Hello,

We sell servo drives through dealers who refit older machine tools. We need a low-inertia 7 kW AC servo motor with a holding brake, to run from our 400 V class amplifier. We expect to sell 1,500 a year. Factory cost should stay under $1,000.

It must give 22.3 N m at 3000 rpm continuously, 66.8 N m at peak, and run up to 5000 rpm. The amplifier supplies 17 A continuous and 56 A peak. Rotor inertia must be below 60 kg cm². The brake must hold 40 N m when its 24 V supply is lost, and dealers must be able to replace it without taking the rotor out. The amplifier reads a 22-bit absolute encoder, and trips when the encoder reports 100 °C.

The motor replaces others on existing machines: flange 176 mm square, pilot 114.3 h7 and 3 mm high, four M12 bolts on a 200 mm circle, plain shaft 35 mm in diameter and 79 mm long. The shaft's end takes 2450 N across and 980 N along, and the bearings should last 15,000 hours under that at 3000 rpm. Nothing may reach more than 320 mm behind the mounting face or 280 mm above the flange's lower edge. Dealers handle the motor with a small hoist, so keep it under 40 kg.

Our cables fit receptacles MS3102A32-17P for power, CMV1-R10P for the encoder and CMV1-R2P for the brake. The power cable must leave to the rear. Machines spray coolant, so we need IP67. Air is up to 40 °C, and a fan would clog. We rate motors bolted to an aluminium plate of 650 x 650 x 35 mm.

Our trade is winding and assembling motors. We have no hand winders, and nobody at assembly to shim or match parts.

Regards

**Design reasoning**

**What the ratings and the shaft load ask**

22.3 N m at 3000 rpm (314 rad/s) is 7.0 kW. The side load is as demanding as the torque. With bearing centres 25.5 and 173.5 mm behind the mounting face, 2450 N at the shaft's end puts 2450 x 252.5 / 148 = 4180 N on the front bearing and 1730 N on the rear. The brake has to work without power, and the heat has to leave without a fan.

**Rotor diameter, between inertia and length**

Torque follows diameter squared times length, and inertia follows the fourth power of diameter. I choose a rotor 82 mm over the magnets and 102 mm long. Taken as solid steel it weighs 4.2 kg and has 35 kg cm². Shaft, brake disc, rings and bearing parts add about 17, and the gaps between the magnets take off 2 or 3, so the total is near 50.

At 100 mm diameter the active part alone rises to 53, and the total to 68, over the limit. At 68 mm the rotor must be 148 mm long, and the motor then ends 327 mm behind the face, also over.

Rated torque needs a shear of 22.3 / (2π x 0.041² x 0.102) = 21 kPa in the air gap, which is reasonable for a motor without a fan.

**Twelve coils that a machine can wind**

A distributed winding is smooth, but its end turns cross several teeth. They would stand about 35 mm out of the stack at each end, where a coil round one tooth stands out 12.2 mm. That brings the length to about 327 mm, and at this volume such coils are often placed by hand. I take twelve tooth coils and eight poles. The 3.5 mm slot mouths pass a 2.5 mm winding needle.

Each coil has 82 turns of 1.0 mm wire. Four in parallel carry 17 A, or 4.25 A each, which is 5.4 A/mm². A ring-shaped circuit board joins them in star, so nobody has to lace leads.

At 5000 rpm the iron sees 333 Hz, so the stator is 292 sheets of 0.35 mm. The rotor's field is nearly steady, and 0.5 mm sheet is enough there. Cogging repeats every 15 degrees, so the two rows of magnets stand 7.5 degrees apart. Glass-fibre bands hold the magnets. At 5000 rpm each 54 g magnet pulls with about 555 N, which puts roughly 46 MPa in a band 0.3 mm thick. The air gap over the band is 0.7 mm.

**An extruded frame and two kinds of bracket**

Frame and front bracket weigh about 4 kg in aluminium. In iron they would add about 6.5 kg to a motor that must stay under 40. A cast frame needs a large die and core. An extruded 6063 section needs a simpler die, then sawing, boring, drilling and tapping, and its grooves come free, so cost decides for it.

The stator is shrunk in with 0.24 mm. Hot, the aluminium outgrows the steel by about 0.13 mm. The 0.11 mm left, with the wall taken all round at the 4.3 mm that remain under the top grooves, still grips with about 1,000 N m at a friction of 0.1. The peak torque is 66.8.

The front bracket, seal cover, elbow and encoder cover are gravity die castings in A356, drafted 1 degree or more outside. High-pressure dies would not pay at 1,500 a year. The rear bracket and brake cover are sand cast in grey iron. Thick corners on the elbow and rear bracket get risers, which go on faces that are machined anyway.

**Shaft and bearings**

The highest nominal bending stress is where the 35 mm nose meets its shoulder: 2450 N x 76.5 mm / 4209 mm³ = 45 MPa, or about 90 with the 1.5 mm fillet's notch effect. The sharp step behind the seal track has 33 MPa, or about 100 at a notch factor of 3. C45 carries about 250 in rotating bending. The shaft is turned, hardened under the seal and ground.

A 6310 locates the rotor in front. With both loads at once, and the wave washer's 170 N added to a forward pull, its equivalent load is about 4.6 kN, and with a catalogue rating of 65 kN it lasts about 15,700 hours. A plate clamps its outer ring, because the warm aluminium seat grows away from it. A 6207 slides in the rear bracket under a wave washer, so the shaft can lengthen. Rated 27 kN, it lasts about 21,000 hours.

**The brake behind the end shield**

In front of the winding, the brake would shed dust on the coils and could be reached only by drawing the rotor. I put it behind the rear bearing. The 8 mm iron end shield is also the fixed friction face, which saves a plate and its length.

Six springs push an armature with 1660 N against a lined disc: 2 faces x 0.28 x 1660 N x 0.054 m = 50 N m. A 24 V, 34 W coil pulls the armature back. By estimate it pulls with 3180 N when hot and at 21.6 V.

The air gap must come right without shims. Three sleeves of 16.4 mm span the lined disc (6.4) and the armature (9.8), which leaves 0.2 mm. With each length held to 0.02, the gap stays within 0.06 of that.

**An encoder on its own bearings**

Mounting the code disc on the motor shaft would save a coupling. But 0.01 mm of bearing movement at the 14.5 mm track radius reads as 0.04 degrees, and one count is 0.00009. So the encoder has two small preloaded bearings and an Oldham coupling. The coupling's slots are 0.1 mm narrower than the tongues, and slits let them spring, so it has no play.

**Receptacles and leads**

An elbow on the rear bracket turns the power receptacle to the rear. Centred, its head would hang 28 mm above the encoder receptacle. A plug and its cable bend need 60 mm or more, and raising the head that far passes the 280 mm limit. So the head stands 28.5 mm to one side.

Three phase leads run down the elbow through a grommet to a keyed plug on the ring board. The earth lead ends on its own screw under the elbow. The brake receptacle is on the back, and five encoder wires make nearly one turn of slack inside their cover.

**Keeping coolant out**

O-rings seal the three large spigots. The flat gaskets under the seal cover, encoder cover, elbow and receptacles are 1.5 mm sheet in recesses 1.2 mm deep, so metal meets metal and the squeeze is always a fifth. A fluororubber lip seal runs on a 40 mm track.

**Order of assembly and service**

The wound stator goes into the hot frame against a shoulder, and the rear bracket closes it. The rotor enters from the front with both bearings and the front bracket on it. Seal cover and oil seal follow. The phase plug is fitted through the open back, and grommet and elbow from above. Then disc, armature, sleeves and yoke, the brake cover, and the encoder go on from behind. To change a brake, a dealer removes the encoder, unsolders the two brake leads at their receptacle and takes off the brake cover.

**Check against the brief**

- Torque: to be tested. The estimate is 22.7 N m at 17 A and 68 at 56 A, a margin of 2 %.
- 5000 rpm: not shown. With 22.7 N m at 17 A, the magnets alone induce 22.7 x 524 / (√3 x 17) = 404 V there, more than the amplifier's 400. One turn fewer per coil still leaves 399 V, and two fewer would miss the torque, so the amplifier must weaken the field. The buyer has to confirm that it can before release, and the speed is then to be tested.
- Inertia: about 50 kg cm² of 60, met by calculation.
- Brake: 50 N m against 40, met by calculation at the lowest expected friction. Replacement of lined disc, armature and yoke without drawing the rotor: met.
- Encoder: 22 bits by design, accuracy to be tested.
- Flange, pilot, bolts and receptacles: met. The shaft is 79 mm long, but 35 mm thick only over 75; whether the dealers' hubs need more must be asked. Pin assignments must be checked against the amplifier's cable drawing.
- Bearing life: about 15,700 hours to fatigue against 15,000, met by calculation. Grease life in the warm motor is to be tested.
- Length 281 mm of 320, height 250.3 mm of 280, mass at most 35 kg of 40: met. Power cable to the rear: met.
- IP67: to be tested.
- Continuous 7 kW at 40 °C without a fan, on the 650 x 650 x 35 mm aluminium plate: to be tested. The encoder is estimated at 91 to 100 °C, right up to the trip, and has the least margin. The brake coil heats it, so a circuit packed with the motor goes into the 24 V supply and halves the coil's voltage once the armature is drawn in, which quarters that heat. Whether half of 21.6 V still holds the drawn-in armature against the springs' 1660 N must be tested. The gain at the encoder has to be worked out, and the circuit adds cost.
- Machine winding: the needle passes, and the trial stator must prove the rest. Assembly without shims: met, except that the encoder's code disc is centred to 0.002 mm under a microscope. A supplier who does that must be found before release.
- Cost: not costed, so the $1,000 isn't shown. Parts and work must be priced before release. The extruded frame, the gravity dies and the end shield's double duty serve it.

Trade-offs I accept:

- The braked shaft has about 0.45 degrees of play.
- The brake has no hand release and no wear adjustment.
- After brake service the encoder's offset to the poles must be stored again. If this were forgotten with evenly spaced screws, the encoder could sit a third of a turn out and the shaft could run away. So one of its three screws stands 15 degrees off that spacing, and in any wrong position at most one screw finds its hole. The half turn that the coupling still allows is two whole electrical turns, and a quarter turn of the brake cover is one.
- The winding runs hot, at an estimated 126 °C or less, against the 155 °C of its class F wire. PET slot liners are good for 130 °C, which would leave only 4 degrees, so the liners are PEN film, which is class F too but dearer. The phase plug and its header, close to the coils, are rated for 125 °C, and how warm they get must be measured.
- The iron rear spigot loosens in the hot aluminium frame by about 0.15 mm, so the clamped joint has to keep it centred. At a friction of 0.1, the bearing's 1730 N ask 4.3 kN of each of the four M8 screws, which can give 20.

**To be done next**

The circuit for the brake's supply stands in the cabinet, so the model that follows doesn't have it. All three points hold up the motor's release, and so do the field weakening, the code disc's supplier and the cost, as said above.

1. Try that the encoder fits only one way round.
2. Test that the brake stays released at half voltage. Calculate the encoder's temperature with the cooler brake, then measure it and the phase plug's at 7 kW.
3. Wind a trial stator with the PEN liners.

design.py (build123d, millimetres) builds the pieces and their assembly, and ends with product, the parts list, where each made piece names the folder of its shop programs. Its other words: bodies: what moves as one, the first standing still; joins: how the copies of a body hold; joints: a tree, each at 0 in the pose drawn; after: joints that move first; stops: copies that meet at the end of a range; springs: their two ends; cables: drawn only; order: each copy with the way it comes from, and how far; show: about six seconds of the product at work; stands: false if it is held, hung or bolted down; mounted: what a wall, door or bench holds; in_place: wound, tied or threaded where it sits; yearly: how many are made in a year; spec: the ratings, loads, sizes and flows of such a product; drives: what moves each axis; tools: tool points with their payload. Part 1 of 3:

FILE: design.py
"""7 kW low-inertia AC servo motor, 176 flange, with holding brake and 22-bit absolute encoder.

Pieces are drawn with Z along the shaft, toward the rear, and Y up. Names that end in _AT are distances behind the
mounting face. A turned contour is a list of (radius, z); a third number is a chamfer there, or a radius if negative.
"""
from math import cos, radians, sin, tan

from build123d import *


# ---- Shop sizes
STOCK, SAND_STOCK, GATE_STOCK = 1.5, 2, 2  # machining stock on die castings, on sand castings and under a gate
DRAFT, CORE_DRAFT = 1, 3  # degrees, outside and in pockets
LEAD_IN = 0.5
SLIP, SPIGOT_PLAY, PRESS = 0.04, 0.02, 0.02  # on the diameter
ROTOR_GRIP, STATOR_GRIP = 0.07, 0.24  # shrink fits; the frame's H7 bore still grips the stator when it is hot from full load
GASKET_T, GASKET_GAP, GASKET_W, GASKET_PLAY = 1.5, 1.2, 3, 0.25  # each gasket lies in a recess, and its screws close metal on metal
PITCH = {2.5: 0.45, 3: 0.5, 4: 0.7, 5: 0.8, 6: 1, 8: 1.25}
TAP_DRILL = {2.5: 2.05, 3: 2.5, 4: 3.3, 5: 4.2, 6: 5, 8: 6.8}
CLEAR = {2.5: 2.7, 3: 3.4, 4: 4.5, 5: 5.5, 6: 6.6, 8: 9}
CAP_HEAD = {3: (5.5, 2.5), 4: (7, 3), 5: (8.5, 4), 6: (10, 5), 8: (13, 6)}  # ISO 4762: head, key
SINK_D = 9  # ISO 10642 M4
O_CORD, O_GROOVE_W, O_GROOVE_DEPTH, O_LAND, O_LEAD_IN, O_LEAD_ANGLE = 2.5, 3.3, 1.9, 3, 2.5, 20  # O-rings on spigots
DRILL_POINT = 140

# ---- Mounting face: 176 flange, 114.3 h7 pilot, four M12 bolts
FLANGE, FLANGE_T, FLANGE_CORNERS = 176, 18, 230
BOLT_CIRCLE, BOLT_HOLE = 200, 13.5
PILOT_D, PILOT_H = 114.3, 3
AXIS_HEIGHT = FLANGE / 2

# ---- Front bracket
TIE_R, TIE_ANGLE, TIE_TAP = 92, 30, 18  # M8 bracket screws, in a pinwheel
NOTCH_W, NOTCH_DEPTH = 19, 12
CENTRE_SEAT, CENTRE_BORE, RELIEF_D, RELIEF_AT = 6, 76, 92, 11  # web between the seal cover and the bearing
WEB_AT, HUB_R, RING_R, RIB_T, RIB_TOP, SPIGOT_L = 10, 65, 74, 5, 21, 9.5  # ribbed inner face
DOWEL_D, DOWEL_L, DOWEL_ANGLE, DOWEL_DRILLED, DOWEL_REAMED, DOWEL_CLEAR = 4, 10, 240, 6, 5, 4.2

# ---- Seal cover, inside the pilot's rim
CENTRE_D, CENTRE_AT = 108, -2.5
POCKET_R, POCKET_FLOOR, POCKET_DRAFT = (34, 50), 2, 10
POCKET_RIB, POCKET_LAND = 4, 23
CENTRE_SCREW_R, RECESS_D, RECESS_FLOOR, CENTRE_SCREW_AT, CENTRE_SPOT_D = 49, 13, 1.5, 2, 8.5
SEAL_D, SEAL_TRACK_D, SEAL_W = 62, 40, 7
SEAL_LIP_D, CLIP_ROOM_D, CLIP_ROOM_AT, CENTRE_END = 57, 68, 7, 10.5
CENTRE_LAND_R, CENTRE_GASKET_BORE = 50.5, 103  # the screws bear on a land, and the gasket runs round outside them

# ---- Frame
FRAME_L = 177.5
FRAME_HALF, CROWN, ARM_HALF = 87.5, 1.5, 57
BARREL_D, CREASE_R, EDGE_R = 174, 2, 1.5
SIDE_GROOVE_Y, SIDE_GROOVE_W, SIDE_GROOVE_DEPTH = 35, 10, 6
TOP_GROOVE_X, TOP_GROOVE_PITCH, TOP_GROOVES, TOP_GROOVE_W, TOP_GROOVE_DEPTH = 12, 8.5, 4, 4, 3
EYE_Y, EYE_Z, EYE_TAP, EYE_SINK = 76.5, 37, 15.5, 10.5  # M8 for a lifting eye to DIN 580 or JIS B 1168
STATOR_D, REAR_BORE, EXTRUDED_BORE = 162, 161, 159
REAR_AT = FLANGE_T + FRAME_L

# ---- Rear bracket, from its joint face
REAR_T, REAR_CORNER_R, REAR_EDGE_R, TIE_SPOT_D, TIE_SEAT = 29, 12, 2.5, 14, 27.5
REAR_SPIGOT_L, SHIELD_T, SHIELD_BORE, BOSS_R, ROOM_R = 16.5, 8, 65, 42, 76  # end shield and brake room
HEADER_WINDOW, HEADER_WINDOW_R, HEADER_GRIP = (28, 12), 3.5, 0.7
WINDOW_X, WINDOW_Z, WINDOW_R = (-13, 13), (5, 21), 4.5  # way for the phase leads and their plug
GROMMET_T, GROMMET_LEDGE, GROMMET_GRIP, LEAD_Z = 3, 1, 0.3, (9.5, 13, 16.5)
EARTH_X, EARTH_Z, EARTH_TAP = 17.5, 12.5, 8
SHIELD_BACK = SHIELD_T - REAR_SPIGOT_L

# ---- Brake cover, from the rear bracket's back
LID_D, LID_SPIGOT_L, LID_BORE, LID_FLOOR, LID_TOP = 158, 9.5, 146, 6, 15.5
LID_FLANGE_R, LID_FLANGE_T, LID_TOP_R = 82, 4.5, 70.5
LID_SCREW_R, LID_ANGLE, LID_LUG_D, LID_TAP = 86.5, 57, 13, 9
CUP_D, CUP_L, CUP_BORE, CUP_WALL, CUP_GAP, BRAKE_PLUG_X = 32, 7.5, 22, 6, 0.3, 57.5
LID_AT = REAR_AT + REAR_T

# ---- Connector elbow, from the front edge of its foot
ELBOW_AT, ELBOW_Y = 195, 88.3
FOOT_W, FOOT_L, FOOT_T, FOOT_SEAT, FOOT_SPOT_D = 85, 35, 8.5, 7.7, 10
FOOT_SCREW_X, FOOT_SCREW_Z, FOOT_TAP = 36, (5.5, 23.5), 13.6
COLUMN_HALF, SLOPE_TOP, ELBOW_H = 27, 66, 74
HEAD, HEAD_X, HEAD_FRONT, HEAD_BACK, HEAD_BLEND = 59, -28.5, 32, 63, 4
HEAD_Y, HEAD_NEAR, HEAD_FAR = ELBOW_H - HEAD / 2, HEAD_X - HEAD / 2, HEAD_X + HEAD / 2
ELBOW_WALL, DUCT_Z, HEAD_BORE = 5, (5.5, 24), 46

# ---- Receptacles: MS3102A32-17P for power, CMV1 for encoder and brake
POWER_FLANGE, POWER_FLANGE_T, POWER_HOLES, POWER_TAP = 57.15, 3.2, 44.45, 10
POWER_THREAD_D, POWER_THREAD_PITCH, POWER_L = 50.8, 25.4 / 18, 23
POWER_PINS, POWER_BACK_D, POWER_BACK_L, POWER_CUP_L = 17, 44, 7, 11
SMALL_FLANGE, SMALL_FLANGE_T, SMALL_HOLES, SMALL_TAP = 25.4, 2.5, 18.3, 6.3
SMALL_SHELL_D, SMALL_L, SMALL_PORT, SMALL_BACK_L, SMALL_CUP_L = 19, 19, 16, 4, 7
POWER_GASKET, SMALL_GASKET = (47, 53), (16, 20)
POWER_RECESS, SMALL_RECESS = POWER_GASKET[1] + 2 * GASKET_PLAY, SMALL_GASKET[1] + 2 * GASKET_PLAY

# ---- Bearings as (bore, outside, width), circlips as (groove, outside, thickness)
# Under the rated 2450 N at the shaft's end, both last over 20,000 hours at 3000 rpm
FRONT_BEARING, FRONT_BEARING_AT, FRONT_CLIP = (50, 110, 27), 12, (47, 57, 2)  # 6310
REAR_BEARING, REAR_BEARING_AT, REAR_CLIP = (35, 72, 17), 165, (33, 41, 1.5)  # 6207
SMALL_BEARING = (8, 16, 5)  # 688
PLATE_SCREWS, PLATE_SCREW_R, PLATE_TAP = 6, 60.5, 10.5
PLATE_D, PLATE_T, PLATE_NIP = 132, 3, 0.15  # the outer ring stands proud of its hub, so that the plate clamps it
WAVE_D, WAVE_BORE, WAVE_T, WAVE_GAP = 71, 64, 0.6, 2.4
PLATE_AT = FRONT_BEARING_AT + FRONT_BEARING[2]
HUB_FACE = PLATE_AT - PLATE_NIP
WAVE_AT = REAR_BEARING_AT + REAR_BEARING[2]

# ---- Stator: 12 tooth coils; sizes run along a tooth from the axis
TEETH, SHEET_T, SHEETS, STACK_AT = 12, 0.35, 292, 57
STATOR_BORE, TOOTH_W, SHOE_R, SLOT_R, SLOT_MOUTH = 84, 14, 45, 69.5, 3.5
PEG_R, PEG_D, PEG_L = 75, 3, 4
LINER_T, LINER_LIPS, LINER_CUFF = 0.25, (3.2, 11.3), 2.5  # the lips cover shoe and slot bottom, and the cuffs stand out of the stack
WEDGE_T, WEDGE_LAP, WEDGE_CUFF = 0.8, 2.3, 5
CAP_FOOT, CAP_FLOOR, CAP_CROWN_R, CAP_H, CAP_WALL, CAP_WALL_W = 2.7, 4, 1.2, 13, 1.5, (20, 32)
COIL_SPAN, COIL_BUILD = (47.6, 69), (3.6, 8.2)  # neighbours leave a lane of 3.7 or more to the winding needle of 2.5
WIRE_D, TAIL_R = 1, (52, 60)
RING_BOARD_D, RING_BOARD_BORE, RING_BOARD_T, TAIL_HOLE = 157, 90, 2, 1.3
PHASE_Y, PHASE_PITCH, PHASE_PIN, PHASE_HOLE, LEAD_D = 68, 7.62, 1.7, 2, 3.2
PHASE_HEADER, PHASE_PLUG, PHASE_PLUG_AT = (25, 10, 13), (23, 8, 16), 4
STACK_L = SHEETS * SHEET_T
STACK_END = STACK_AT + STACK_L
TOOTH_ANGLES = [(k + 0.5) * 360 / TEETH for k in range(TEETH)]

# ---- Rotor: 8 poles. Crowned magnets, in two rows that are half a cogging period apart, leave 0.1 N m of cogging
POLES, CORE_FLATS, CORE_BORE, CORE_RIB, CORE_SHEET_T, ROW_SHEETS = 8, 69, 48, 1, 0.5, 102
MAGNET_D, MAGNET_W, MAGNET_CROWN_R, MAGNET_ROWS, SKEW, BAND_T = 82, 27, 25, 2, 7.5, 0.3
BALANCE_D, BALANCE_T = 80, 4
ROW_L = ROW_SHEETS * CORE_SHEET_T
CORE_END = STACK_AT + MAGNET_ROWS * ROW_L

# ---- Shaft
SHAFT_D, SHAFT_L, SHAFT_USABLE, SHAFT_CHAMFER, CENTRE_HOLE = 35, 79, 75, 1.5, 5
JOURNAL_AT, COLLAR_D, HUB_BORE = 5.3, 60, 30
KEY_W, KEY_H, KEY_L, KEY_SEAT, KEYWAY_TO = 8, 7, 18, 4, 18.3  # DIN 6885
STUB_D, STUB_AT, TONGUE_W, TONGUE_L, TONGUE_LEAD, REAR_CENTRE = 16, 224, 6, 4.5, 0.8, 3.5

# ---- Brake: it stands on the back of the end shield, which is its fixed friction face
YOKE_D, YOKE_BORE, YOKE_L, COIL_ROOM, COIL_DEPTH = 144, 60, 26.5, (42, 59), 19
BRAKE_R, SLEEVE_ANGLES, YOKE_SPOT_D, YOKE_SCREW_SEAT, OUTLET_X, OUTLET_D = 65, (30, 150, 270), 9.5, 21, 53.5, 8
PLUG_WAY_W, PLUG_WAY_Y, PLUG_WAY_R = 30, 62, 6.5
SPRINGS, SPRING_D, SPRING_WIRE, SPRING_POCKET, SPRING_DEPTH = 6, 9.5, 1.9, 10, 18
AIR_GAP, ARMATURE_T, DISC_T, LINING_T = 0.2, 9.8, 4, 1.2
DISC_D, LINING_D, LINING_BORE, LINING_KEYS, LINING_KEY_D = 119, 118, 98, 12, 5
SLEEVE_D, SLEEVE_SLOT, SLOT_ROOM = 9, 9.1, 0.3
HUB_FLATS, HUB_CORNER, HUB_PLAY, HUB_LEAD, HUB_L, HUB_AT = 42, 5, 0.1, 1.5, 20, 185.5
BOBBIN_WALL, BOBBIN_L, BOBBIN_PLAY = 1.4, 18.3, 0.2
SLEEVE_AT = REAR_AT + SHIELD_BACK
DISC_AT = SLEEVE_AT + LINING_T
ARMATURE_AT = DISC_AT + DISC_T + LINING_T
YOKE_AT = ARMATURE_AT + ARMATURE_T + AIR_GAP

# ---- Encoder, from the back of the brake cover
ENCODER_AT = LID_AT + LID_TOP
ENC_FLANGE_D, ENC_FLANGE_T, ENC_SCREW_R, ENC_ANGLES, ENC_TAP = 76, 4, 34.5, (90, 210, 315), 7  # uneven, so that the encoder fits only one way round
ENC_D, ENC_H, ENC_FLOOR, ENC_ROOM_D, ENC_WEB_BORE = 62, 16.5, 11.5, 48, 14
ENC_PILOT_D, ENC_PILOT_L, ENC_RECESS = 54, 3, 5
BOARD_T, BOARD_SCREW_R, BOARD_ANGLES, BOARD_TAP, LED_PAD_HOLE = 1.6, 27.5, (0, 120, 240), 6, 0.8
BOARD_PIN_D, BOARD_PIN_L, BOARD_PIN_DEPTH, BOARD_PIN_ANGLES = 2, 6, 4, (30, 210)
TRACK_R, LED_AT, LED_HOLE, LED_SEAT, LED_LEADS, LED_WAY_R, LED_WAY_D = 14.5, 6.3, 3.1, 4, 2.5, 21, 4.5
CODE_D, CODE_BORE, CODE_T, CODE_AT, CODE_PLAY, DISC_HUB_D = 36, 10, 1, 14, 0.2, 20
SPINDLE_NOSE, SPINDLE_SLIP, RING_RELIEF = 7.5, 0.02, 0.7
COUNT_MAGNET_D, COUNT_MAGNET_T = 6, 2.5
COUPLING_D, COUPLING_L, COUPLING_FLOAT, COUPLING_GRIP = 18, 12, 0.5, 0.1
COUPLING_SLIT_W, COUPLING_SLIT_DEPTH = 2, 8  # from each end face
HEADER_X, HEADER_Y, HEADER_PITCH, HEADER_SIZE = 12, 17, 1, (7, 5.35, 3.2)
COVER_H, COVER_HALF, COVER_TOP, COVER_CORNER, COVER_FLANGE_T, COVER_TAP = 26.5, 44, 56, 7, 5, 6.3
COVER_R, COVER_WALL, BOX_X, BOX_W, BOX_ROOM_W, BOX_ROOF, BOX_ROOM_R = 42.5, 3, 17, 29, 19, 46.5, 3.5
ENC_SEAT_D = SMALL_BEARING[1] + SPINDLE_SLIP  # leaves room for the glue round the outer rings
BOX_PORT_Z = COVER_H / 2


# ======================================================================== Patterns, contours and standard holes
def polar(r, angles):
    return [(r * cos(radians(a)), r * sin(radians(a))) for a in angles]


def square(side, x=0, y=0):
    return [(x + i * side / 2, y + j * side / 2) for i, j in ((1, 1), (-1, 1), (-1, -1), (1, -1))]


DIAGONALS = (45, 135, 225, 315)
TIE_ANGLES = [TIE_ANGLE + 90 * k for k in range(4)]
TIE_POINTS = polar(TIE_R, TIE_ANGLES)
DOWEL_POINT, = polar(TIE_R, [DOWEL_ANGLE])
CENTRE_POINTS = polar(CENTRE_SCREW_R, DIAGONALS)
PLATE_POINTS = polar(PLATE_SCREW_R, range(0, 360, 360 // PLATE_SCREWS))
LID_POINTS = polar(LID_SCREW_R, range(LID_ANGLE, 360, 90))
SLEEVE_POINTS = polar(BRAKE_R, SLEEVE_ANGLES)
SPRING_POINTS = polar(BRAKE_R, range(0, 360, 360 // SPRINGS))
ENC_POINTS = polar(ENC_SCREW_R, ENC_ANGLES)
BOARD_POINTS = polar(BOARD_SCREW_R, BOARD_ANGLES)
BOARD_PIN_POINTS = polar(BOARD_SCREW_R, BOARD_PIN_ANGLES)
COVER_POINTS = square(2 * (COVER_HALF - COVER_CORNER))
FOOT_POINTS = [(i * FOOT_SCREW_X, z) for i in (1, -1) for z in FOOT_SCREW_Z]
PHASE_X = [k * PHASE_PITCH for k in (-1, 0, 1)]
PHASE_POINTS = [(x, PHASE_Y) for x in PHASE_X]
LED_PADS = [(i * LED_LEADS / 2, -LED_WAY_R) for i in (-1, 1)]


def corner_points(contour, k):
    """Where the chamfer or radius at corner k of a contour begins and ends."""
    before, here, after = (Vector(*contour[i % len(contour)][:2]) for i in (k - 1, k, k + 1))
    back, on = (before - here).normalized(), (after - here).normalized()
    size = contour[k][2]
    leg = size if size > 0 else -size / tan(radians(back.get_angle(on) / 2))
    return here + back * leg, here + on * leg, back.cross(on).Z


def outline(contour, plane=Plane.XY):
    """The face inside a closed contour."""
    stops = [corner_points(contour, k) if len(p) > 2 else (Vector(*p), Vector(*p), 0) for k, p in enumerate(contour)]
    with BuildSketch(plane) as sketch:
        with BuildLine():
            for point, (start, end, turn), (following, _, _) in zip(contour, stops, stops[1:] + stops[:1]):
                if len(point) > 2 and point[2] > 0:
                    Line(start, end)
                elif len(point) > 2:
                    RadiusArc(start, end, -point[2] if turn > 0 else point[2])
                if (following - end).length > 1e-6:
                    Line(end, following)
        make_face()
    return sketch.sketch


def section(contour):
    """Half section of a turned shape, ready to revolve."""
    return outline(contour, Plane.XZ)


def turned(contour):
    with BuildPart() as body:
        revolve(section(contour), Axis.Z)
    return body.part


def ring(bore, outside, length, z=0):
    return turned([(bore / 2, z), (outside / 2, z), (outside / 2, z + length), (bore / 2, z + length)])


def drill_depth(d, depth):
    """A tap's hole goes on under the thread."""
    return round(depth + 1.6 * PITCH[d] + 0.05, 1)


def drilled(d, depth):
    """A blind hole from z = 0 down, with the drill's point."""
    return turned([(0, 0), (d / 2, 0), (d / 2, -depth), (0, -depth - d / 2 / tan(radians(DRILL_POINT / 2)))])


def tapped(d, depth):
    return drilled(TAP_DRILL[d], drill_depth(d, depth)) + ring(0, d, depth, -depth)


def dowel_hole(d=DOWEL_D, depth=DOWEL_REAMED):
    """Drilled under size and a little deeper, then reamed."""
    return drilled(0.95 * d, depth + 1) + ring(0, d, depth, -depth)


def from_back(z, points):
    return [Location((x, y, z)) for x, y in points]


def from_front(z, points):
    return [Location((x, y, z), (180, 0, 0)) for x, y in points]


def from_top(y, points):
    return [Location((x, y, z), (-90, 0, 0)) for x, z in points]


def spigot(d, z, length):
    """Contour of a spigot with its O-ring groove, from the tip to the joint face at z; a negative length points forward."""
    r, root, way = (d - SPIGOT_PLAY) / 2, d / 2 - O_GROOVE_DEPTH, 1 if length > 0 else -1
    far, near = z + length - way * O_LAND, z + length - way * (O_LAND + O_GROOVE_W)
    return [(r, z + length, 1), (r, far), (root, far), (root, near), (r, near), (r, z)]


def o_ring_mouth(d, z, way):
    """Contour of the cone that leads an O-ring into a bore, from the joint face at z inward."""
    return [(d / 2 + O_LEAD_IN * tan(radians(O_LEAD_ANGLE)), z), (d / 2, z + way * O_LEAD_IN)]


def tongue_flanks(root, tip):
    """What is milled away beside a tongue of the Oldham coupling; its tip has a lead-in."""
    half, lead = TONGUE_W / 2, tip + (TONGUE_LEAD if root > tip else -TONGUE_LEAD)
    with BuildPart() as flanks:
        extrude(outline([(half, root), (STUB_D, root), (STUB_D, tip), (half - TONGUE_LEAD, tip), (half, lead)], Plane.YZ), STUB_D, both=True)
        mirror(about=Plane.XZ)
    return flanks.part


# ======================================================================== Front bracket
CENTRE_R = CENTRE_D / 2 + GASKET_PLAY
FRONT_FACE = [(CENTRE_R - 1, -PILOT_H), (PILOT_D / 2, -PILOT_H, LEAD_IN), (PILOT_D / 2, 0), (FLANGE_CORNERS / 2 + 1, 0)]
FRONT_BACK = [(RING_R - 2, FLANGE_T + SPIGOT_L), *spigot(STATOR_D, FLANGE_T, SPIGOT_L), (FLANGE_CORNERS / 2 + 1, FLANGE_T)]
FRONT_BORE = [(HUB_R + 2, HUB_FACE), (FRONT_BEARING[1] / 2, HUB_FACE, LEAD_IN), (FRONT_BEARING[1] / 2, FRONT_BEARING_AT),
              (RELIEF_D / 2, FRONT_BEARING_AT), (RELIEF_D / 2, RELIEF_AT), (CENTRE_BORE / 2, RELIEF_AT)]
FRONT_RECESS = [(CENTRE_BORE / 2, CENTRE_SEAT, LEAD_IN), (CENTRE_R, CENTRE_SEAT), (CENTRE_R, -PILOT_H - STOCK)]
FRONT_PARTING, FRONT_SHUT_OFF = FLANGE_T + STOCK, (CENTRE_SEAT + RELIEF_AT) / 2


def front_casting():
    lean = tan(radians(CORE_DRAFT))
    hub_top, ring_top, rim = HUB_FACE + STOCK, FLANGE_T + SPIGOT_L + STOCK, -PILOT_H - STOCK
    with BuildPart() as casting:
        with BuildSketch(Plane.XY.offset(FRONT_PARTING)):
            with Locations((0, FLANGE / 2)):  # the lower edge carries the gate, and has stock
                Rectangle(FLANGE, FLANGE + GATE_STOCK, align=(Align.CENTER, Align.MAX))
            Circle(FLANGE_CORNERS / 2, mode=Mode.INTERSECT)
        extrude(amount=-(FLANGE_T + 2 * STOCK), taper=DRAFT)
        Cylinder(RING_R + 1, 2 * hub_top, mode=Mode.SUBTRACT)
        seat, lip, recess = FRONT_BEARING[1] / 2 - STOCK, CENTRE_BORE / 2 - STOCK, CENTRE_R - STOCK
        revolve(section([
            (lip, FRONT_SHUT_OFF), (lip + 0.3, CENTRE_SEAT - STOCK), (recess - 0.5, CENTRE_SEAT - STOCK, -2), (recess, rim),
            (PILOT_D / 2 + STOCK, rim), (PILOT_D / 2 + STOCK + 0.5, -STOCK), (STATOR_D / 2 + 3, -STOCK),
            (STATOR_D / 2 + 3, FRONT_PARTING), (STATOR_D / 2 + STOCK + 0.5, FRONT_PARTING), (STATOR_D / 2 + STOCK, ring_top),
            (RING_R, ring_top), (RING_R - lean * (ring_top - WEB_AT), WEB_AT, -2.5), (HUB_R + lean * (hub_top - WEB_AT), WEB_AT, -2.5),
            (HUB_R, hub_top), (seat, hub_top), (seat - 1, FRONT_BEARING_AT + STOCK, -2), (lip + 0.3, FRONT_BEARING_AT + STOCK)]), Axis.Z)
        # Ribs of the inner face
        with BuildSketch(Plane.XY.offset(WEB_AT)):
            with PolarLocations((HUB_R + RING_R) / 2, 8):
                Rectangle(RING_R - HUB_R + 6, RIB_T + 1)
        extrude(amount=RIB_TOP - WEB_AT, taper=CORE_DRAFT)
    return casting.part


def make_front_bracket():
    behind = PLATE_AT + 5
    with BuildPart() as bracket:
        add(front_casting())
        for contour, z in ((FRONT_FACE, -10), (FRONT_BACK, behind)):
            revolve(section([*contour, (contour[-1][0], z), (contour[0][0], z)]), Axis.Z, mode=Mode.SUBTRACT)
        revolve(section([*FRONT_BORE, *FRONT_RECESS, (0, -PILOT_H - STOCK), (0, behind), (FRONT_BORE[0][0], behind)]), Axis.Z, mode=Mode.SUBTRACT)
        split(bisect_by=Plane.ZX.offset(-FLANGE / 2), keep=Keep.TOP)
        # Notches for the bracket screws, each open to its edge
        with BuildSketch():
            for k, point in enumerate(TIE_POINTS):
                with Locations(Location(point, 90 * k) * Location((NOTCH_W / 2, 0))):
                    SlotOverall(2 * NOTCH_W, NOTCH_W)
        extrude(amount=NOTCH_DEPTH, mode=Mode.SUBTRACT)
        with Locations(TIE_POINTS):
            Hole(CLEAR[8] / 2)
        with Locations(polar(BOLT_CIRCLE / 2, DIAGONALS)):
            Hole(BOLT_HOLE / 2)
        with Locations(CENTRE_POINTS):
            Hole(4 / 2)  # M4
        with Locations(from_back(HUB_FACE, PLATE_POINTS)):
            add(tapped(4, PLATE_TAP), mode=Mode.SUBTRACT)
        with Locations(from_back(FLANGE_T, [DOWEL_POINT])):
            add(drilled(DOWEL_CLEAR, DOWEL_DRILLED), mode=Mode.SUBTRACT)
    return bracket.part


# ======================================================================== Seal cover
SEAL_END, CENTRE_BACK = CENTRE_AT + SEAL_W, CENTRE_SEAT - GASKET_GAP
CENTRE_PILOT_R = (CENTRE_BORE - SLIP) / 2
SEAL_BORE = [(SEAL_D / 2 + LEAD_IN + 1, CENTRE_AT - 1), (SEAL_D / 2, CENTRE_AT + LEAD_IN), (SEAL_D / 2, SEAL_END), (SEAL_LIP_D / 2, SEAL_END)]
CENTRE_INSIDE = [(SEAL_LIP_D / 2, CLIP_ROOM_AT), (CLIP_ROOM_D / 2, CLIP_ROOM_AT), (CLIP_ROOM_D / 2, CENTRE_END)]
CENTRE_OUTSIDE = [(CENTRE_PILOT_R, CENTRE_END, LEAD_IN), (CENTRE_PILOT_R, CENTRE_SEAT), (CENTRE_LAND_R, CENTRE_SEAT), (CENTRE_LAND_R, CENTRE_BACK), (CENTRE_D / 2, CENTRE_BACK)]
CENTRE_PARTING = CENTRE_SEAT + STOCK


def front_pocket():
    """One of the eight shallow pockets round the seal."""
    with BuildPart() as pocket:
        with BuildSketch(Plane.XY.offset(CENTRE_AT)) as mouth:
            Circle(POCKET_R[1])
            Circle(POCKET_R[0], mode=Mode.SUBTRACT)
            with Locations((0, POCKET_RIB / 2)):
                Rectangle(FLANGE, FLANGE, align=Align.MIN, mode=Mode.INTERSECT)
            with PolarLocations(POCKET_LAND / 2, 1, -45):
                Rectangle(FLANGE, FLANGE, align=(Align.MIN, Align.CENTER), mode=Mode.INTERSECT)
            fillet(mouth.vertices(), 2.5)
        extrude(amount=POCKET_FLOOR - CENTRE_AT, taper=POCKET_DRAFT)
        fillet(pocket.edges().group_by(Axis.Z)[-1], 1)
    return pocket.part


def seal_cover_casting():
    lip, rim, pilot, top = SEAL_LIP_D / 2 - STOCK, CENTRE_D / 2 + STOCK, CENTRE_PILOT_R + STOCK, CENTRE_END + STOCK
    with BuildPart() as casting:
        revolve(section([(lip, CENTRE_PARTING), (lip + 0.5, CENTRE_AT), (rim, CENTRE_AT), (rim + 0.3, CENTRE_PARTING),
                         (pilot + 0.3, CENTRE_PARTING), (pilot, top), (lip + 0.3, top)]), Axis.Z)
        pocket = front_pocket()
        with PolarLocations(0, 4):
            add([pocket, pocket.mirror(Plane.XZ)], mode=Mode.SUBTRACT)
        # Recesses for the screws, open to the rim
        with BuildSketch(Plane.XY.offset(CENTRE_AT)):
            with PolarLocations(CENTRE_SCREW_R + RECESS_D / 2, 4, 45):
                SlotOverall(2 * RECESS_D, RECESS_D)
        extrude(amount=RECESS_FLOOR - CENTRE_AT, taper=CORE_DRAFT, mode=Mode.SUBTRACT)
    return casting.part


def make_seal_cover():
    with BuildPart() as cover:
        add(seal_cover_casting())
        revolve(section([*SEAL_BORE, *CENTRE_INSIDE, *CENTRE_OUTSIDE, (CENTRE_D / 2, CENTRE_AT - 1)]), Axis.Z, mode=Mode.INTERSECT)
        with Locations(from_front(CENTRE_AT, CENTRE_POINTS)):
            CounterBoreHole(CLEAR[4] / 2, CENTRE_SPOT_D / 2, CENTRE_SCREW_AT - CENTRE_AT)
    return cover.part


# ======================================================================== Frame
CROWN_R = (ARM_HALF**2 + CROWN**2) / (2 * CROWN)
SHOULDER = STACK_END - FLANGE_T
FRAME_BORE = [*o_ring_mouth(STATOR_D, 0, 1), (STATOR_D / 2, SHOULDER), (REAR_BORE / 2, SHOULDER), *o_ring_mouth(REAR_BORE, FRAME_L, -1)[::-1]]


def cross_outline(edge_r, corner_r, barrel=0):
    """Four crowned sides, with the corners relieved for the mounting bolts, down to a barrel if there is one."""
    edge = FRAME_HALF - CROWN
    with BuildSketch() as arm:
        with BuildLine():
            ThreePointArc((edge, -ARM_HALF), (FRAME_HALF, 0), (edge, ARM_HALF))
            Line((edge, ARM_HALF), (-edge, ARM_HALF))
            ThreePointArc((-edge, ARM_HALF), (-FRAME_HALF, 0), (-edge, -ARM_HALF))
            Line((-edge, -ARM_HALF), (edge, -ARM_HALF))
        make_face()
        fillet(arm.vertices(), edge_r)
    with BuildSketch() as cross:
        add([arm.sketch, arm.sketch.rotate(Axis.Z, 90)])
        if barrel:
            Circle(barrel / 2)
        fillet(cross.vertices().sort_by_distance((0, 0, 0))[:8 if barrel else 4], corner_r)
    return cross.sketch


def frame_profile():
    """The extruded section."""
    crown = lambda across: FRAME_HALF - across**2 / (2 * CROWN_R)
    with BuildSketch() as profile:
        add(cross_outline(EDGE_R, CREASE_R, BARREL_D))
        with Locations([(i * crown(SIDE_GROOVE_Y), j * SIDE_GROOVE_Y) for i in (1, -1) for j in (1, -1)]):
            SlotOverall(2 * SIDE_GROOVE_DEPTH, SIDE_GROOVE_W, mode=Mode.SUBTRACT)
        for x in [TOP_GROOVE_X + k * TOP_GROOVE_PITCH for k in range(TOP_GROOVES)]:
            with Locations([(i * x, j * crown(x)) for i in (1, -1) for j in (1, -1)]):
                SlotOverall(2 * TOP_GROOVE_DEPTH, TOP_GROOVE_W, rotation=90, mode=Mode.SUBTRACT)
        lips = [v for v in profile.vertices() if max(abs(v.X), abs(v.Y)) > crown(ARM_HALF) and min(abs(v.X), abs(v.Y)) < ARM_HALF - 5]
        fillet(lips, 0.6)
        Circle(EXTRUDED_BORE / 2, mode=Mode.SUBTRACT)
    return profile.sketch


def make_frame():
    with BuildPart() as frame:
        extrude(frame_profile(), FRAME_L)
        revolve(section([*FRAME_BORE, (0, FRAME_L), (0, 0)]), Axis.Z, mode=Mode.SUBTRACT)
        with Locations(from_front(0, TIE_POINTS) + from_back(FRAME_L, TIE_POINTS)):
            add(tapped(8, TIE_TAP), mode=Mode.SUBTRACT)
        with Locations(from_front(0, [DOWEL_POINT]) + from_back(FRAME_L, [DOWEL_POINT])):
            add(dowel_hole(), mode=Mode.SUBTRACT)
        with Locations(Location((-ARM_HALF, EYE_Y, EYE_Z), (0, -90, 0))):
            add(tapped(8, EYE_TAP), mode=Mode.SUBTRACT)
            Cone(0, EYE_SINK / 2, EYE_SINK / 2, align=(Align.CENTER, Align.CENTER, Align.MAX), mode=Mode.SUBTRACT)
    return frame.part


# ======================================================================== Rear bracket: an end shield, with the brake's room behind it
BOSS_FACE, WAVE_SEAT, LID_BORE_AT = REAR_BEARING_AT - REAR_AT, WAVE_AT + WAVE_GAP - REAR_AT, REAR_T - LID_SPIGOT_L - 0.5
REAR_JOINT = [(BOSS_R, BOSS_FACE, LEAD_IN), (BOSS_R, -REAR_SPIGOT_L, -2), *spigot(REAR_BORE, 0, -REAR_SPIGOT_L), (FLANGE_CORNERS / 2, 0)]
REAR_SEAT = [(REAR_BEARING[1] / 2, BOSS_FACE, 1), (REAR_BEARING[1] / 2, WAVE_SEAT), (SHIELD_BORE / 2, WAVE_SEAT)]
REAR_ROOM = [*o_ring_mouth(LID_D, REAR_T, -1), (LID_D / 2, LID_BORE_AT), (ROOM_R, LID_BORE_AT), (ROOM_R, SHIELD_BACK, -0.8), (SHIELD_BORE / 2, SHIELD_BACK)]
REAR_PARTING = -SAND_STOCK
FOOT_TAP_POINTS = [(x, z + ELBOW_AT - REAR_AT) for x, z in FOOT_POINTS]
WINDOW_FLOOR = ROOM_R - 2


def window(longer, wider):
    with BuildSketch() as opening:
        with Locations((sum(WINDOW_X) / 2, sum(WINDOW_Z) / 2)):
            RectangleRounded(WINDOW_X[1] - WINDOW_X[0] + longer, WINDOW_Z[1] - WINDOW_Z[0] + wider, WINDOW_R + wider / 2)
    return opening.sketch


def rear_core(prints):
    """The brake's room and the bearing's bore as cast, with the core's prints beyond both mouths."""
    tip, floor, top = BOSS_FACE - SAND_STOCK, SHIELD_BACK + SAND_STOCK, REAR_T + SAND_STOCK
    bore, room, lean = SHIELD_BORE / 2 - SAND_STOCK, ROOM_R - SAND_STOCK, prints * tan(radians(CORE_DRAFT))
    return turned([(0, tip - prints), (bore - 0.5 - lean, tip - prints), (bore - 0.5, tip), (bore, floor), (room - 0.7, floor, -3), (room, top),
                   (room - lean, top + prints), (0, top + prints)])


def rear_solid():
    """The rear bracket's outer shape as cast."""
    stock = SAND_STOCK
    tip, shield, depth = BOSS_FACE - stock, -REAR_SPIGOT_L - stock, REAR_T + stock - REAR_PARTING
    with BuildPart() as casting:
        with BuildSketch(Plane.XY.offset(REAR_PARTING)):
            add(cross_outline(REAR_EDGE_R + 1, REAR_CORNER_R))
        extrude(amount=depth, taper=DRAFT)
        chamfer(casting.edges().group_by(Axis.Z)[-1], stock + 0.6)
        # Pad for the elbow
        with BuildSketch(Plane.XY.offset(REAR_PARTING)):
            with Locations((0, ELBOW_Y + stock + 0.3)):
                Rectangle(FOOT_W, 8, align=(Align.CENTER, Align.MAX))
        extrude(amount=depth, taper=DRAFT)
        # Spigot, end shield and bearing boss
        revolve(section([(0, tip), (BOSS_R + stock, tip), (BOSS_R + stock + 0.5, shield, -3), (REAR_BORE / 2 + stock, shield),
                         (REAR_BORE / 2 + stock + 0.5, REAR_PARTING), (0, REAR_PARTING)]), Axis.Z)
    return casting.part


def make_rear_bracket():
    with BuildPart() as bracket:
        add(rear_solid())
        revolve(section([*REAR_SEAT[::-1], *REAR_JOINT, (FLANGE_CORNERS / 2, REAR_T), *REAR_ROOM]), Axis.Z, mode=Mode.INTERSECT)
        split(bisect_by=Plane.ZX.offset(ELBOW_Y), keep=Keep.BOTTOM)
        with Locations(from_back(REAR_T, TIE_POINTS)):
            CounterBoreHole(CLEAR[8] / 2, TIE_SPOT_D / 2, REAR_T - TIE_SEAT)
        with Locations(from_front(0, [DOWEL_POINT])):
            add(drilled(DOWEL_CLEAR, DOWEL_DRILLED), mode=Mode.SUBTRACT)
        with Locations(from_back(REAR_T, LID_POINTS)):
            add(tapped(4, LID_TAP), mode=Mode.SUBTRACT)
        # In the end shield: the brake's screws, and the window for the power header
        with Locations(SLEEVE_POINTS):
            Hole(5 / 2)  # M5
        with BuildSketch(Plane.XY.offset(SHIELD_BACK)):
            with Locations((0, PHASE_Y)):
                RectangleRounded(*HEADER_WINDOW, HEADER_WINDOW_R)
        extrude(amount=-SHIELD_T, mode=Mode.SUBTRACT)
        # Lead window, with a ledge at each end for the grommet, and the screws under the elbow
        for ledge, depth in ((0, GROMMET_T), (GROMMET_LEDGE, ELBOW_Y - WINDOW_FLOOR)):
            with BuildSketch(Plane.XZ.offset(-ELBOW_Y)):
                add(window(-2 * ledge, 0))
            extrude(amount=depth, mode=Mode.SUBTRACT)
        for d, depth, points in ((5, FOOT_TAP, FOOT_TAP_POINTS), (4, EARTH_TAP, [(EARTH_X, EARTH_Z)])):
            with Locations(from_top(ELBOW_Y, points)):
                add(tapped(d, depth), mode=Mode.SUBTRACT)
    return bracket.part


# ======================================================================== Brake cover, which carries the encoder
LID_JOINT = [(LID_BORE / 2 - SAND_STOCK - 1, -LID_SPIGOT_L), *spigot(LID_D, 0, -LID_SPIGOT_L), (LID_SCREW_R + LID_LUG_D, 0)]
LID_RECESS = [(ENC_PILOT_D / 2, LID_TOP, LEAD_IN), (ENC_PILOT_D / 2, LID_TOP - ENC_RECESS), (CUP_BORE / 2, LID_TOP - ENC_RECESS, LEAD_IN),
              (CUP_BORE / 2, CUP_WALL - CUP_L), (STUB_D / 2 + CUP_GAP, CUP_WALL - CUP_L)]
LID_FLOOR_R = YOKE_BORE / 2 - 2
BRAKE_PLUG_POINTS = square(SMALL_HOLES, BRAKE_PLUG_X)


def lid_casting():
    """It parts at the back of the flange."""
    stock = SAND_STOCK
    tip, floor, top, wall = -LID_SPIGOT_L - stock, LID_FLOOR - stock, LID_TOP + stock, LID_BORE / 2 - stock
    slope = (LID_FLANGE_R - LID_TOP_R) / (LID_TOP - LID_FLANGE_T)
    with BuildPart() as casting:
        revolve(section([(0, -CUP_L), (CUP_D / 2, -CUP_L, -1.5), (CUP_D / 2 + 0.6, floor, -3), (wall - 0.8, floor, -2), (wall, tip), (LID_D / 2 + stock, tip),
                         (LID_D / 2 + stock + 0.3, -stock), (LID_FLANGE_R - 0.2, -stock), (LID_FLANGE_R, LID_FLANGE_T),
                         (LID_TOP_R - slope * stock, top), (0, top)]), Axis.Z)
        with BuildSketch(Plane.XY.offset(LID_FLANGE_T)):
            with PolarLocations(LID_SCREW_R - 3, 4, LID_ANGLE):
                SlotOverall(LID_LUG_D + 6, LID_LUG_D)
        extrude(amount=-LID_FLANGE_T - stock, taper=2 * DRAFT)
    return casting.part


def make_brake_cover():
    """Its cup runs close round the shaft, and keeps the brake's dust from the coupling."""
    ahead, gap = -LID_SPIGOT_L - 5, STUB_D / 2 + CUP_GAP
    with BuildPart() as cover:
        add(lid_casting())
        split(bisect_by=Plane.XY.offset(LID_TOP), keep=Keep.BOTTOM)
        revolve(section([*LID_JOINT, (LID_JOINT[-1][0], ahead), (LID_JOINT[0][0], ahead)]), Axis.Z, mode=Mode.SUBTRACT)
        add(ring(2 * LID_FLOOR_R, LID_BORE, LID_FLOOR - ahead, ahead), mode=Mode.SUBTRACT)
        revolve(section([(ENC_PILOT_D, LID_TOP + 1), (ENC_PILOT_D, LID_TOP), *LID_RECESS, (gap, 1 - CUP_L), (gap + 1, -CUP_L), (0, -CUP_L), (0, LID_TOP + 1)]),
                Axis.Z, mode=Mode.SUBTRACT)
        with Locations(from_back(LID_FLANGE_T, LID_POINTS)):
            CounterSinkHole(CLEAR[4] / 2, SINK_D / 2, counter_sink_angle=90)
        with Locations((BRAKE_PLUG_X, 0, LID_TOP)):
            CounterBoreHole(SMALL_PORT / 2, SMALL_RECESS / 2, GASKET_GAP)
        for d, depth, points in ((3, ENC_TAP, ENC_POINTS), (4, COVER_TAP, COVER_POINTS), (3, SMALL_TAP, BRAKE_PLUG_POINTS)):
            with Locations(from_back(LID_TOP, points)):
                add(tapped(d, depth), mode=Mode.SUBTRACT)
    return cover.part


# ======================================================================== Connector elbow
DUCT_HALF = COLUMN_HALF - ELBOW_WALL
POWER_POINTS = square(POWER_HOLES, HEAD_X, HEAD_Y)


def duct_mouth(grown=0):
    with BuildSketch() as mouth:
        with Locations((0, sum(DUCT_Z) / 2)):
            RectangleRounded(2 * (DUCT_HALF + grown), DUCT_Z[1] - DUCT_Z[0] + 2 * grown, 2 + grown)
    return mouth.sketch


def elbow_duct(prints=0):
    """The hollow from the foot to the head, with the core's prints beyond both mouths."""
    low, roof, far = -STOCK - prints, ELBOW_H - ELBOW_WALL, HEAD_FAR - ELBOW_WALL
    (front, mouth), back, wall = DUCT_Z, FOOT_L - ELBOW_WALL, HEAD_FRONT + ELBOW_WALL
    with BuildPart() as riser:
        extrude(outline([(-DUCT_HALF, low), (DUCT_HALF, low), (DUCT_HALF, FOOT_T - 1, -8), (far, SLOPE_TOP - 1, -6), (far, roof, -2.5), (-DUCT_HALF, roof, -3)],
                        Plane.XY.offset(front)), back - front, dir=(0, 0, 1))
        fillet([e for e in riser.edges() if e.bounding_box().size.Z < 0.1 and e.center().Y > low + 0.1], 2)
        extrude(outline([(low, mouth), (3, mouth), (FOOT_T + 3, back), (low, back)], Plane.YZ), FOOT_W, both=True, mode=Mode.SUBTRACT)
    with BuildPart() as duct:
        with BuildSketch(Plane.XY.offset(mouth)):
            with Locations((HEAD_X, HEAD_Y)):
                Circle(HEAD_BORE / 2)
        extrude(amount=HEAD_BACK + STOCK + prints - mouth)
        extrude(outline([(HEAD_NEAR, mouth), (-DUCT_HALF, mouth), (-DUCT_HALF, wall, -6), (HEAD_NEAR, wall)], Plane.XZ), ELBOW_H, dir=(0, 1, 0), mode=Mode.SUBTRACT)
        add(riser.part)
    return duct.part


def elbow_solid():
    """The elbow's outer shape as cast; the die parts at the rear edge of the foot."""
    parting, half, chin, sole = Plane.XY.offset(FOOT_L), FOOT_W / 2, ELBOW_H - HEAD, -STOCK - 0.3
    top = [(half, sole), (half, FOOT_T, -1.5), (COLUMN_HALF + 1, FOOT_T, -2), (HEAD_FAR, SLOPE_TOP, -5), (HEAD_FAR, ELBOW_H, -1.5)]
    with BuildPart() as column:
        extrude(outline([*top, (-COLUMN_HALF, ELBOW_H), (-COLUMN_HALF, FOOT_T, -2), (-half, FOOT_T, -1.5), (-half, sole)], parting), FOOT_L, dir=(0, 0, -1), taper=DRAFT)
        chamfer(column.edges().group_by(Axis.Z)[0], 0.6)
    # The head's front wall: rounded at its edge, blended into the column and carried down to the foot
    with BuildPart() as cheek:
        blend, flank = HEAD_FRONT - HEAD_BLEND - 1, -COLUMN_HALF + 0.25
        extrude(outline([(HEAD_NEAR, FOOT_L), (HEAD_NEAR + 0.1, HEAD_FRONT, -2.5), (flank, HEAD_FRONT, -HEAD_BLEND), (flank, blend), (flank + 3, blend), (flank + 3, FOOT_L)],
                        Plane.XZ), ELBOW_H + 1, dir=(0, 1, 0))
        extrude(outline([(0, ELBOW_H), (HEAD_NEAR, ELBOW_H, -1.5), (HEAD_NEAR, chin, -1.5), (-half, chin, -2), (-half, FOOT_T / 2), (0, FOOT_T / 2)], parting),
                FOOT_L - blend, dir=(0, 0, -1), taper=DRAFT, mode=Mode.INTERSECT)
    with BuildPart() as elbow:
        add([column.part, cheek.part])
        extrude(outline([(x, y, -1.5) for x, y in square(HEAD, HEAD_X, HEAD_Y)], parting), HEAD_BACK + STOCK - FOOT_L, dir=(0, 0, 1), taper=DRAFT)
    return elbow.part


def make_connector_elbow():
    with BuildPart() as elbow:
        add(elbow_solid())
        add(elbow_duct(1), mode=Mode.SUBTRACT)
        split(bisect_by=Plane.ZX, keep=Keep.TOP)
        split(bisect_by=Plane.XY.offset(HEAD_BACK), keep=Keep.BOTTOM)
        # Recesses for both gaskets
        with BuildSketch(Plane.XZ):
            add(duct_mouth(GASKET_W + GASKET_PLAY))
        extrude(amount=-GASKET_GAP, mode=Mode.SUBTRACT)
        with Locations((HEAD_X, HEAD_Y, HEAD_BACK)):
            Hole(POWER_RECESS / 2, GASKET_GAP)
        with Locations(from_top(FOOT_T + 1, FOOT_POINTS)):
            CounterBoreHole(CLEAR[5] / 2, FOOT_SPOT_D / 2, FOOT_T + 1 - FOOT_SEAT, depth=2 * FOOT_T)
        with Locations(from_back(HEAD_BACK, POWER_POINTS)):
            add(tapped(4, POWER_TAP), mode=Mode.SUBTRACT)
    return elbow.part


# ======================================================================== Shaft and rotor
def clip_groove(d, clip, z, way):
    """Contour of a circlip's groove whose loaded flank lies at z, in the order of rising z."""
    ends = sorted((z, z + way * (clip[2] + 0.1)))
    return [(d / 2, ends[0]), (clip[0] / 2, ends[0]), (clip[0] / 2, ends[1]), (d / 2, ends[1])]


FRONT_JOURNAL, REAR_JOURNAL = FRONT_BEARING[0] + PRESS / 2, REAR_BEARING[0] + PRESS / 2
CORE_SEAT, HUB_SEAT = CORE_BORE + ROTOR_GRIP, HUB_BORE + 2 * PRESS
COLLAR_END, HUB_END, SHAFT_END = STACK_AT - BALANCE_T, HUB_AT + HUB_L + 1.5, STUB_AT + TONGUE_L

SHAFT_FRONT = [
    (SHAFT_D / 2, -SHAFT_L, SHAFT_CHAMFER), (SHAFT_D / 2, SHAFT_USABLE - SHAFT_L + 1.5, -1.5), (SEAL_TRACK_D / 2, SHAFT_USABLE - SHAFT_L + 1.5, 0.8),
    (SEAL_TRACK_D / 2, JOURNAL_AT), (FRONT_JOURNAL / 2, JOURNAL_AT, LEAD_IN), *clip_groove(FRONT_JOURNAL, FRONT_CLIP, FRONT_BEARING_AT, -1),
    (FRONT_JOURNAL / 2, PLATE_AT, -1.5), (COLLAR_D / 2, PLATE_AT, LEAD_IN)]
SHAFT_REAR = [
    (COLLAR_D / 2, COLLAR_END, LEAD_IN), (CORE_SEAT / 2, COLLAR_END), (CORE_SEAT / 2, REAR_BEARING_AT, 1.5), (REAR_JOURNAL / 2, REAR_BEARING_AT, -0.8),
    *clip_groove(REAR_JOURNAL, REAR_CLIP, WAVE_AT, 1), (REAR_JOURNAL / 2, HUB_AT, LEAD_IN), (HUB_SEAT / 2, HUB_AT), (HUB_SEAT / 2, HUB_END, 1),
    (STUB_D / 2, HUB_END, -1.5), (STUB_D / 2, SHAFT_END, LEAD_IN)]
KEY_AT = HUB_AT + HUB_L / 2


def make_shaft():
    depth = lambda centre: centre / 2 / tan(radians(30))
    with BuildPart() as shaft:
        revolve(section([(0, depth(CENTRE_HOLE) - SHAFT_L), (CENTRE_HOLE / 2, -SHAFT_L), *SHAFT_FRONT, *SHAFT_REAR,
                         (REAR_CENTRE / 2, SHAFT_END), (0, SHAFT_END - depth(REAR_CENTRE))]), Axis.Z)
        # Keyseat for the brake hub and tongue for the encoder's coupling
        with BuildSketch(Plane.YZ.offset(HUB_BORE / 2 - KEY_SEAT)):
            with Locations((0, KEY_AT)):
                SlotOverall(KEY_L, KEY_W, rotation=90)
        extrude(amount=KEY_H, mode=Mode.SUBTRACT)
        add(tongue_flanks(STUB_AT, SHAFT_END), mode=Mode.SUBTRACT)
    return shaft.part


def rotor_outline():
    """A flat for each magnet, with a rib at each corner to place it."""
    flat, side = CORE_FLATS / 2, MAGNET_W / 2 + 0.15
    points = []
    for k in range(POLES):
        for x, y, r in ((flat + CORE_RIB, -side, 0.3), (flat, -side, 0.2), (flat, side, 0.2), (flat + CORE_RIB, side, 0.3)):
            point = Vector(x, y).rotate(Axis.Z, k * 360 / POLES)
            points.append((point.X, point.Y))
    return points


def make_rotor_lamination():
    with BuildPart() as sheet:
        with BuildSketch():
            Polygon(*rotor_outline(), align=None)
            Circle(CORE_BORE / 2, mode=Mode.SUBTRACT)
        extrude(amount=CORE_SHEET_T)
    return sheet.part


CROWN_CENTRE = MAGNET_D / 2 - MAGNET_CROWN_R


def make_magnet():
    with BuildPart() as magnet:
        with BuildSketch():
            with Locations((CROWN_CENTRE, 0)):
                Circle(MAGNET_CROWN_R)
            with Locations((CORE_FLATS / 2, 0)):
                Rectangle(MAGNET_D, MAGNET_W, align=(Align.MIN, Align.CENTER), mode=Mode.INTERSECT)
        extrude(amount=ROW_L)
    return magnet.part


def make_rotor_band():
    """Wound taut over the crowns of one row of magnets."""
    centres = RegularPolygon(CROWN_CENTRE, POLES)
    with BuildPart() as band:
        with BuildSketch():
            offset(centres, MAGNET_CROWN_R + BAND_T, mode=Mode.ADD)
            offset(centres, MAGNET_CROWN_R, mode=Mode.SUBTRACT)
        extrude(amount=ROW_L)
    return band.part


BALANCE_BORE = CORE_SEAT - 3 * PRESS
BALANCE_RING = [(BALANCE_BORE / 2, 0, LEAD_IN), (BALANCE_D / 2, 0, LEAD_IN), (BALANCE_D / 2, BALANCE_T, LEAD_IN), (BALANCE_BORE / 2, BALANCE_T, LEAD_IN)]


def make_balance_ring():
    return turned(BALANCE_RING)


def make_bearing_plate():
    with BuildPart() as plate:
        with BuildSketch():
            Circle(PLATE_D / 2)
            Circle(RELIEF_D / 2, mode=Mode.SUBTRACT)
        extrude(amount=PLATE_T)
        with Locations(from_back(PLATE_T, PLATE_POINTS)):
            CounterSinkHole(CLEAR[4] / 2, SINK_D / 2, counter_sink_angle=90)
    return plate.part


# ======================================================================== Stator
def slot_outline(angle):
    """The slot that follows the tooth at this angle, open to the bore."""
    half = 180 / TEETH
    shoe = SHOE_R * tan(radians(half)) - SLOT_MOUTH / 2 / cos(radians(half))
    flank = [Vector(x, y).rotate(Axis.Z, -half) for x, y in ((SHOE_R, shoe), (SHOE_R, TOOTH_W / 2), (SLOT_R, TOOTH_W / 2))]
    flank = [Vector(STATOR_BORE / 2 - 2, -SLOT_MOUTH / 2), *flank]
    points = [*flank, Vector(SLOT_R / cos(radians(half)), 0), *(Vector(p.X, -p.Y) for p in reversed(flank))]
    points = [p.rotate(Axis.Z, angle + half) for p in points]
    return [(p.X, p.Y, -0.3) if k in (2, 3, 5, 6) else (p.X, p.Y) for k, p in enumerate(points)]


def make_stator_lamination():
    with BuildPart() as sheet:
        with BuildSketch():
            Circle((STATOR_D + STATOR_GRIP) / 2)
            Circle(STATOR_BORE / 2, mode=Mode.SUBTRACT)
            add([outline(slot_outline(angle)) for angle in TOOTH_ANGLES], mode=Mode.SUBTRACT)
            with Locations(polar(PEG_R, TOOTH_ANGLES)):
                Circle(PEG_D / 2, mode=Mode.SUBTRACT)
        extrude(amount=SHEET_T)
    return sheet.part


def make_slot_liner():
    """A film channel along one flank of a tooth; Y points away from the tooth."""
    inner, outer, t = SHOE_R, SLOT_R, LINER_T
    with BuildPart() as liner:
        extrude(outline([(inner, LINER_LIPS[0]), (inner, 0, -2 * t), (outer, 0, -2 * t), (outer, LINER_LIPS[1]), (outer - t, LINER_LIPS[1]),
                         (outer - t, t, -t), (inner + t, t, -t), (inner + t, LINER_LIPS[0])]), STACK_L / 2 + LINER_CUFF, both=True)
    return liner.part


def wedge_outline():
    """A T whose arms lap the lips of both liners and shut the slot's mouth, and whose stem parts the two phases; X runs up the slot."""
    half, lip = 180 / TEETH, SHOE_R + LINER_T
    along = lambda u, y: ((u - y * sin(radians(half))) / cos(radians(half)), y)
    tips = [Vector(u, TOOTH_W / 2 + LINER_LIPS[0] - WEDGE_LAP).rotate(Axis.Z, -half) for u in (lip, lip + WEDGE_T)]
    side = [*((tip.X, -tip.Y) for tip in tips), along(lip + WEDGE_T, WEDGE_T / 2), along(SLOT_R - LINER_T - 0.1, WEDGE_T / 2)]
    return [along(lip, 0), *side, *((x, -y) for x, y in reversed(side))]


WEDGE_L = STACK_L + 2 * WEDGE_CUFF


def make_slot_wedge():
    with BuildPart() as wedge:
        extrude(outline(wedge_outline()), WEDGE_L / 2, both=True)
    return wedge.part


COIL_CORE = TOOTH_W + 2 * LINER_T


def make_tooth_insulator():
    """Its foot stands between the cuffs of two liners, its crown covers their edges, and two walls keep the coil's end."""
    walls = (COIL_SPAN[0] - CAP_WALL / 2, COIL_SPAN[1] + CAP_WALL / 2)
    start, parting = walls[0], Plane.XY.offset(CAP_FOOT)
    with BuildPart() as cap:
        with BuildSketch(parting):
            with Locations((start, 0)):
                Rectangle(PEG_R + PEG_D - start, COIL_CORE, align=(Align.MIN, Align.CENTER))
        extrude(amount=CAP_FLOOR - CAP_FOOT)
        fillet(cap.edges().filter_by(Axis.X).group_by(Axis.Z)[-1], CAP_CROWN_R)
        with BuildSketch(parting):
            for x, width in zip(walls, CAP_WALL_W):
                with Locations((x, 0)):
                    RectangleRounded(CAP_WALL, width, 0.5)
        extrude(amount=CAP_H - CAP_FOOT, taper=DRAFT)
        with BuildSketch(parting):
            with Locations((start, 0)):
                Rectangle(PEG_R + PEG_D - start, TOOTH_W - 0.1, align=(Align.MIN, Align.CENTER))
        extrude(amount=-CAP_FOOT, taper=DRAFT)
        revolve(section([(0, 0), (PEG_D / 2 - 0.06, 0), (PEG_D / 2 - 0.12, -PEG_L, 0.3), (0, -PEG_L)]).moved(Location((PEG_R, 0, 0))), Axis((PEG_R, 0, 0), (0, 0, 1)))
    return cap.part


def make_coil(tail=CAP_H + RING_BOARD_T + 1):
    """82 turns round a tooth, with both tails standing up through the ring board."""
    length = STACK_L + 2 * CAP_FLOOR
    with BuildPart() as coil:
        for x, build in zip(COIL_SPAN, COIL_BUILD):
            with BuildSketch(Plane.YZ.offset(x)):
                RectangleRounded(COIL_CORE + 2 * build, length + 2 * build, build + CAP_CROWN_R)
        loft(ruled=True)
        with BuildSketch(Plane.YZ):
            RectangleRounded(COIL_CORE, length, CAP_CROWN_R)
        extrude(amount=SLOT_R, mode=Mode.SUBTRACT)
        with BuildSketch(Plane.XY.offset(length / 2 + 1)):
            with Locations([(r, 0) for r in TAIL_R]):
                Circle(WIRE_D / 2)
        extrude(amount=tail - CAP_FLOOR - 1)
    return coil.part


def make_ring_board():
    with BuildPart() as board:
        with BuildSketch():
            Circle(RING_BOARD_D / 2)
            Circle(RING_BOARD_BORE / 2, mode=Mode.SUBTRACT)
            with Locations([p for r in TAIL_R for p in polar(r, TOOTH_ANGLES)]):
                Circle(TAIL_HOLE / 2, mode=Mode.SUBTRACT)
            with Locations(PHASE_POINTS):
                Circle(PHASE_HOLE / 2, mode=Mode.SUBTRACT)
        extrude(amount=RING_BOARD_T)
    return board.part


# ======================================================================== Brake
YOKE = [(YOKE_BORE / 2, 0, LEAD_IN), (YOKE_D / 2, 0, LEAD_IN), (YOKE_D / 2, YOKE_L, 1), (YOKE_BORE / 2, YOKE_L, 1)]
SLEEVE_L = YOKE_AT - SLEEVE_AT
SLEEVE = [(CLEAR[5] / 2, 0), (SLEEVE_D / 2, 0, 0.3), (SLEEVE_D / 2, SLEEVE_L, 0.3), (CLEAR[5] / 2, SLEEVE_L)]
BOBBIN_R = (COIL_ROOM[0] + BOBBIN_PLAY, COIL_ROOM[1] - BOBBIN_PLAY)
LINING_KEY_POINTS = polar((LINING_D + LINING_BORE) / 4, range(0, 360, 360 // LINING_KEYS))


def plug_way():
    """Notch in armature and yoke, for the power plug and its leads."""
    with BuildSketch() as notch:
        with Locations((0, PLUG_WAY_Y)):
            RectangleRounded(PLUG_WAY_W, PLUG_WAY_W, PLUG_WAY_R, align=(Align.CENTER, Align.MIN))
    return notch.sketch
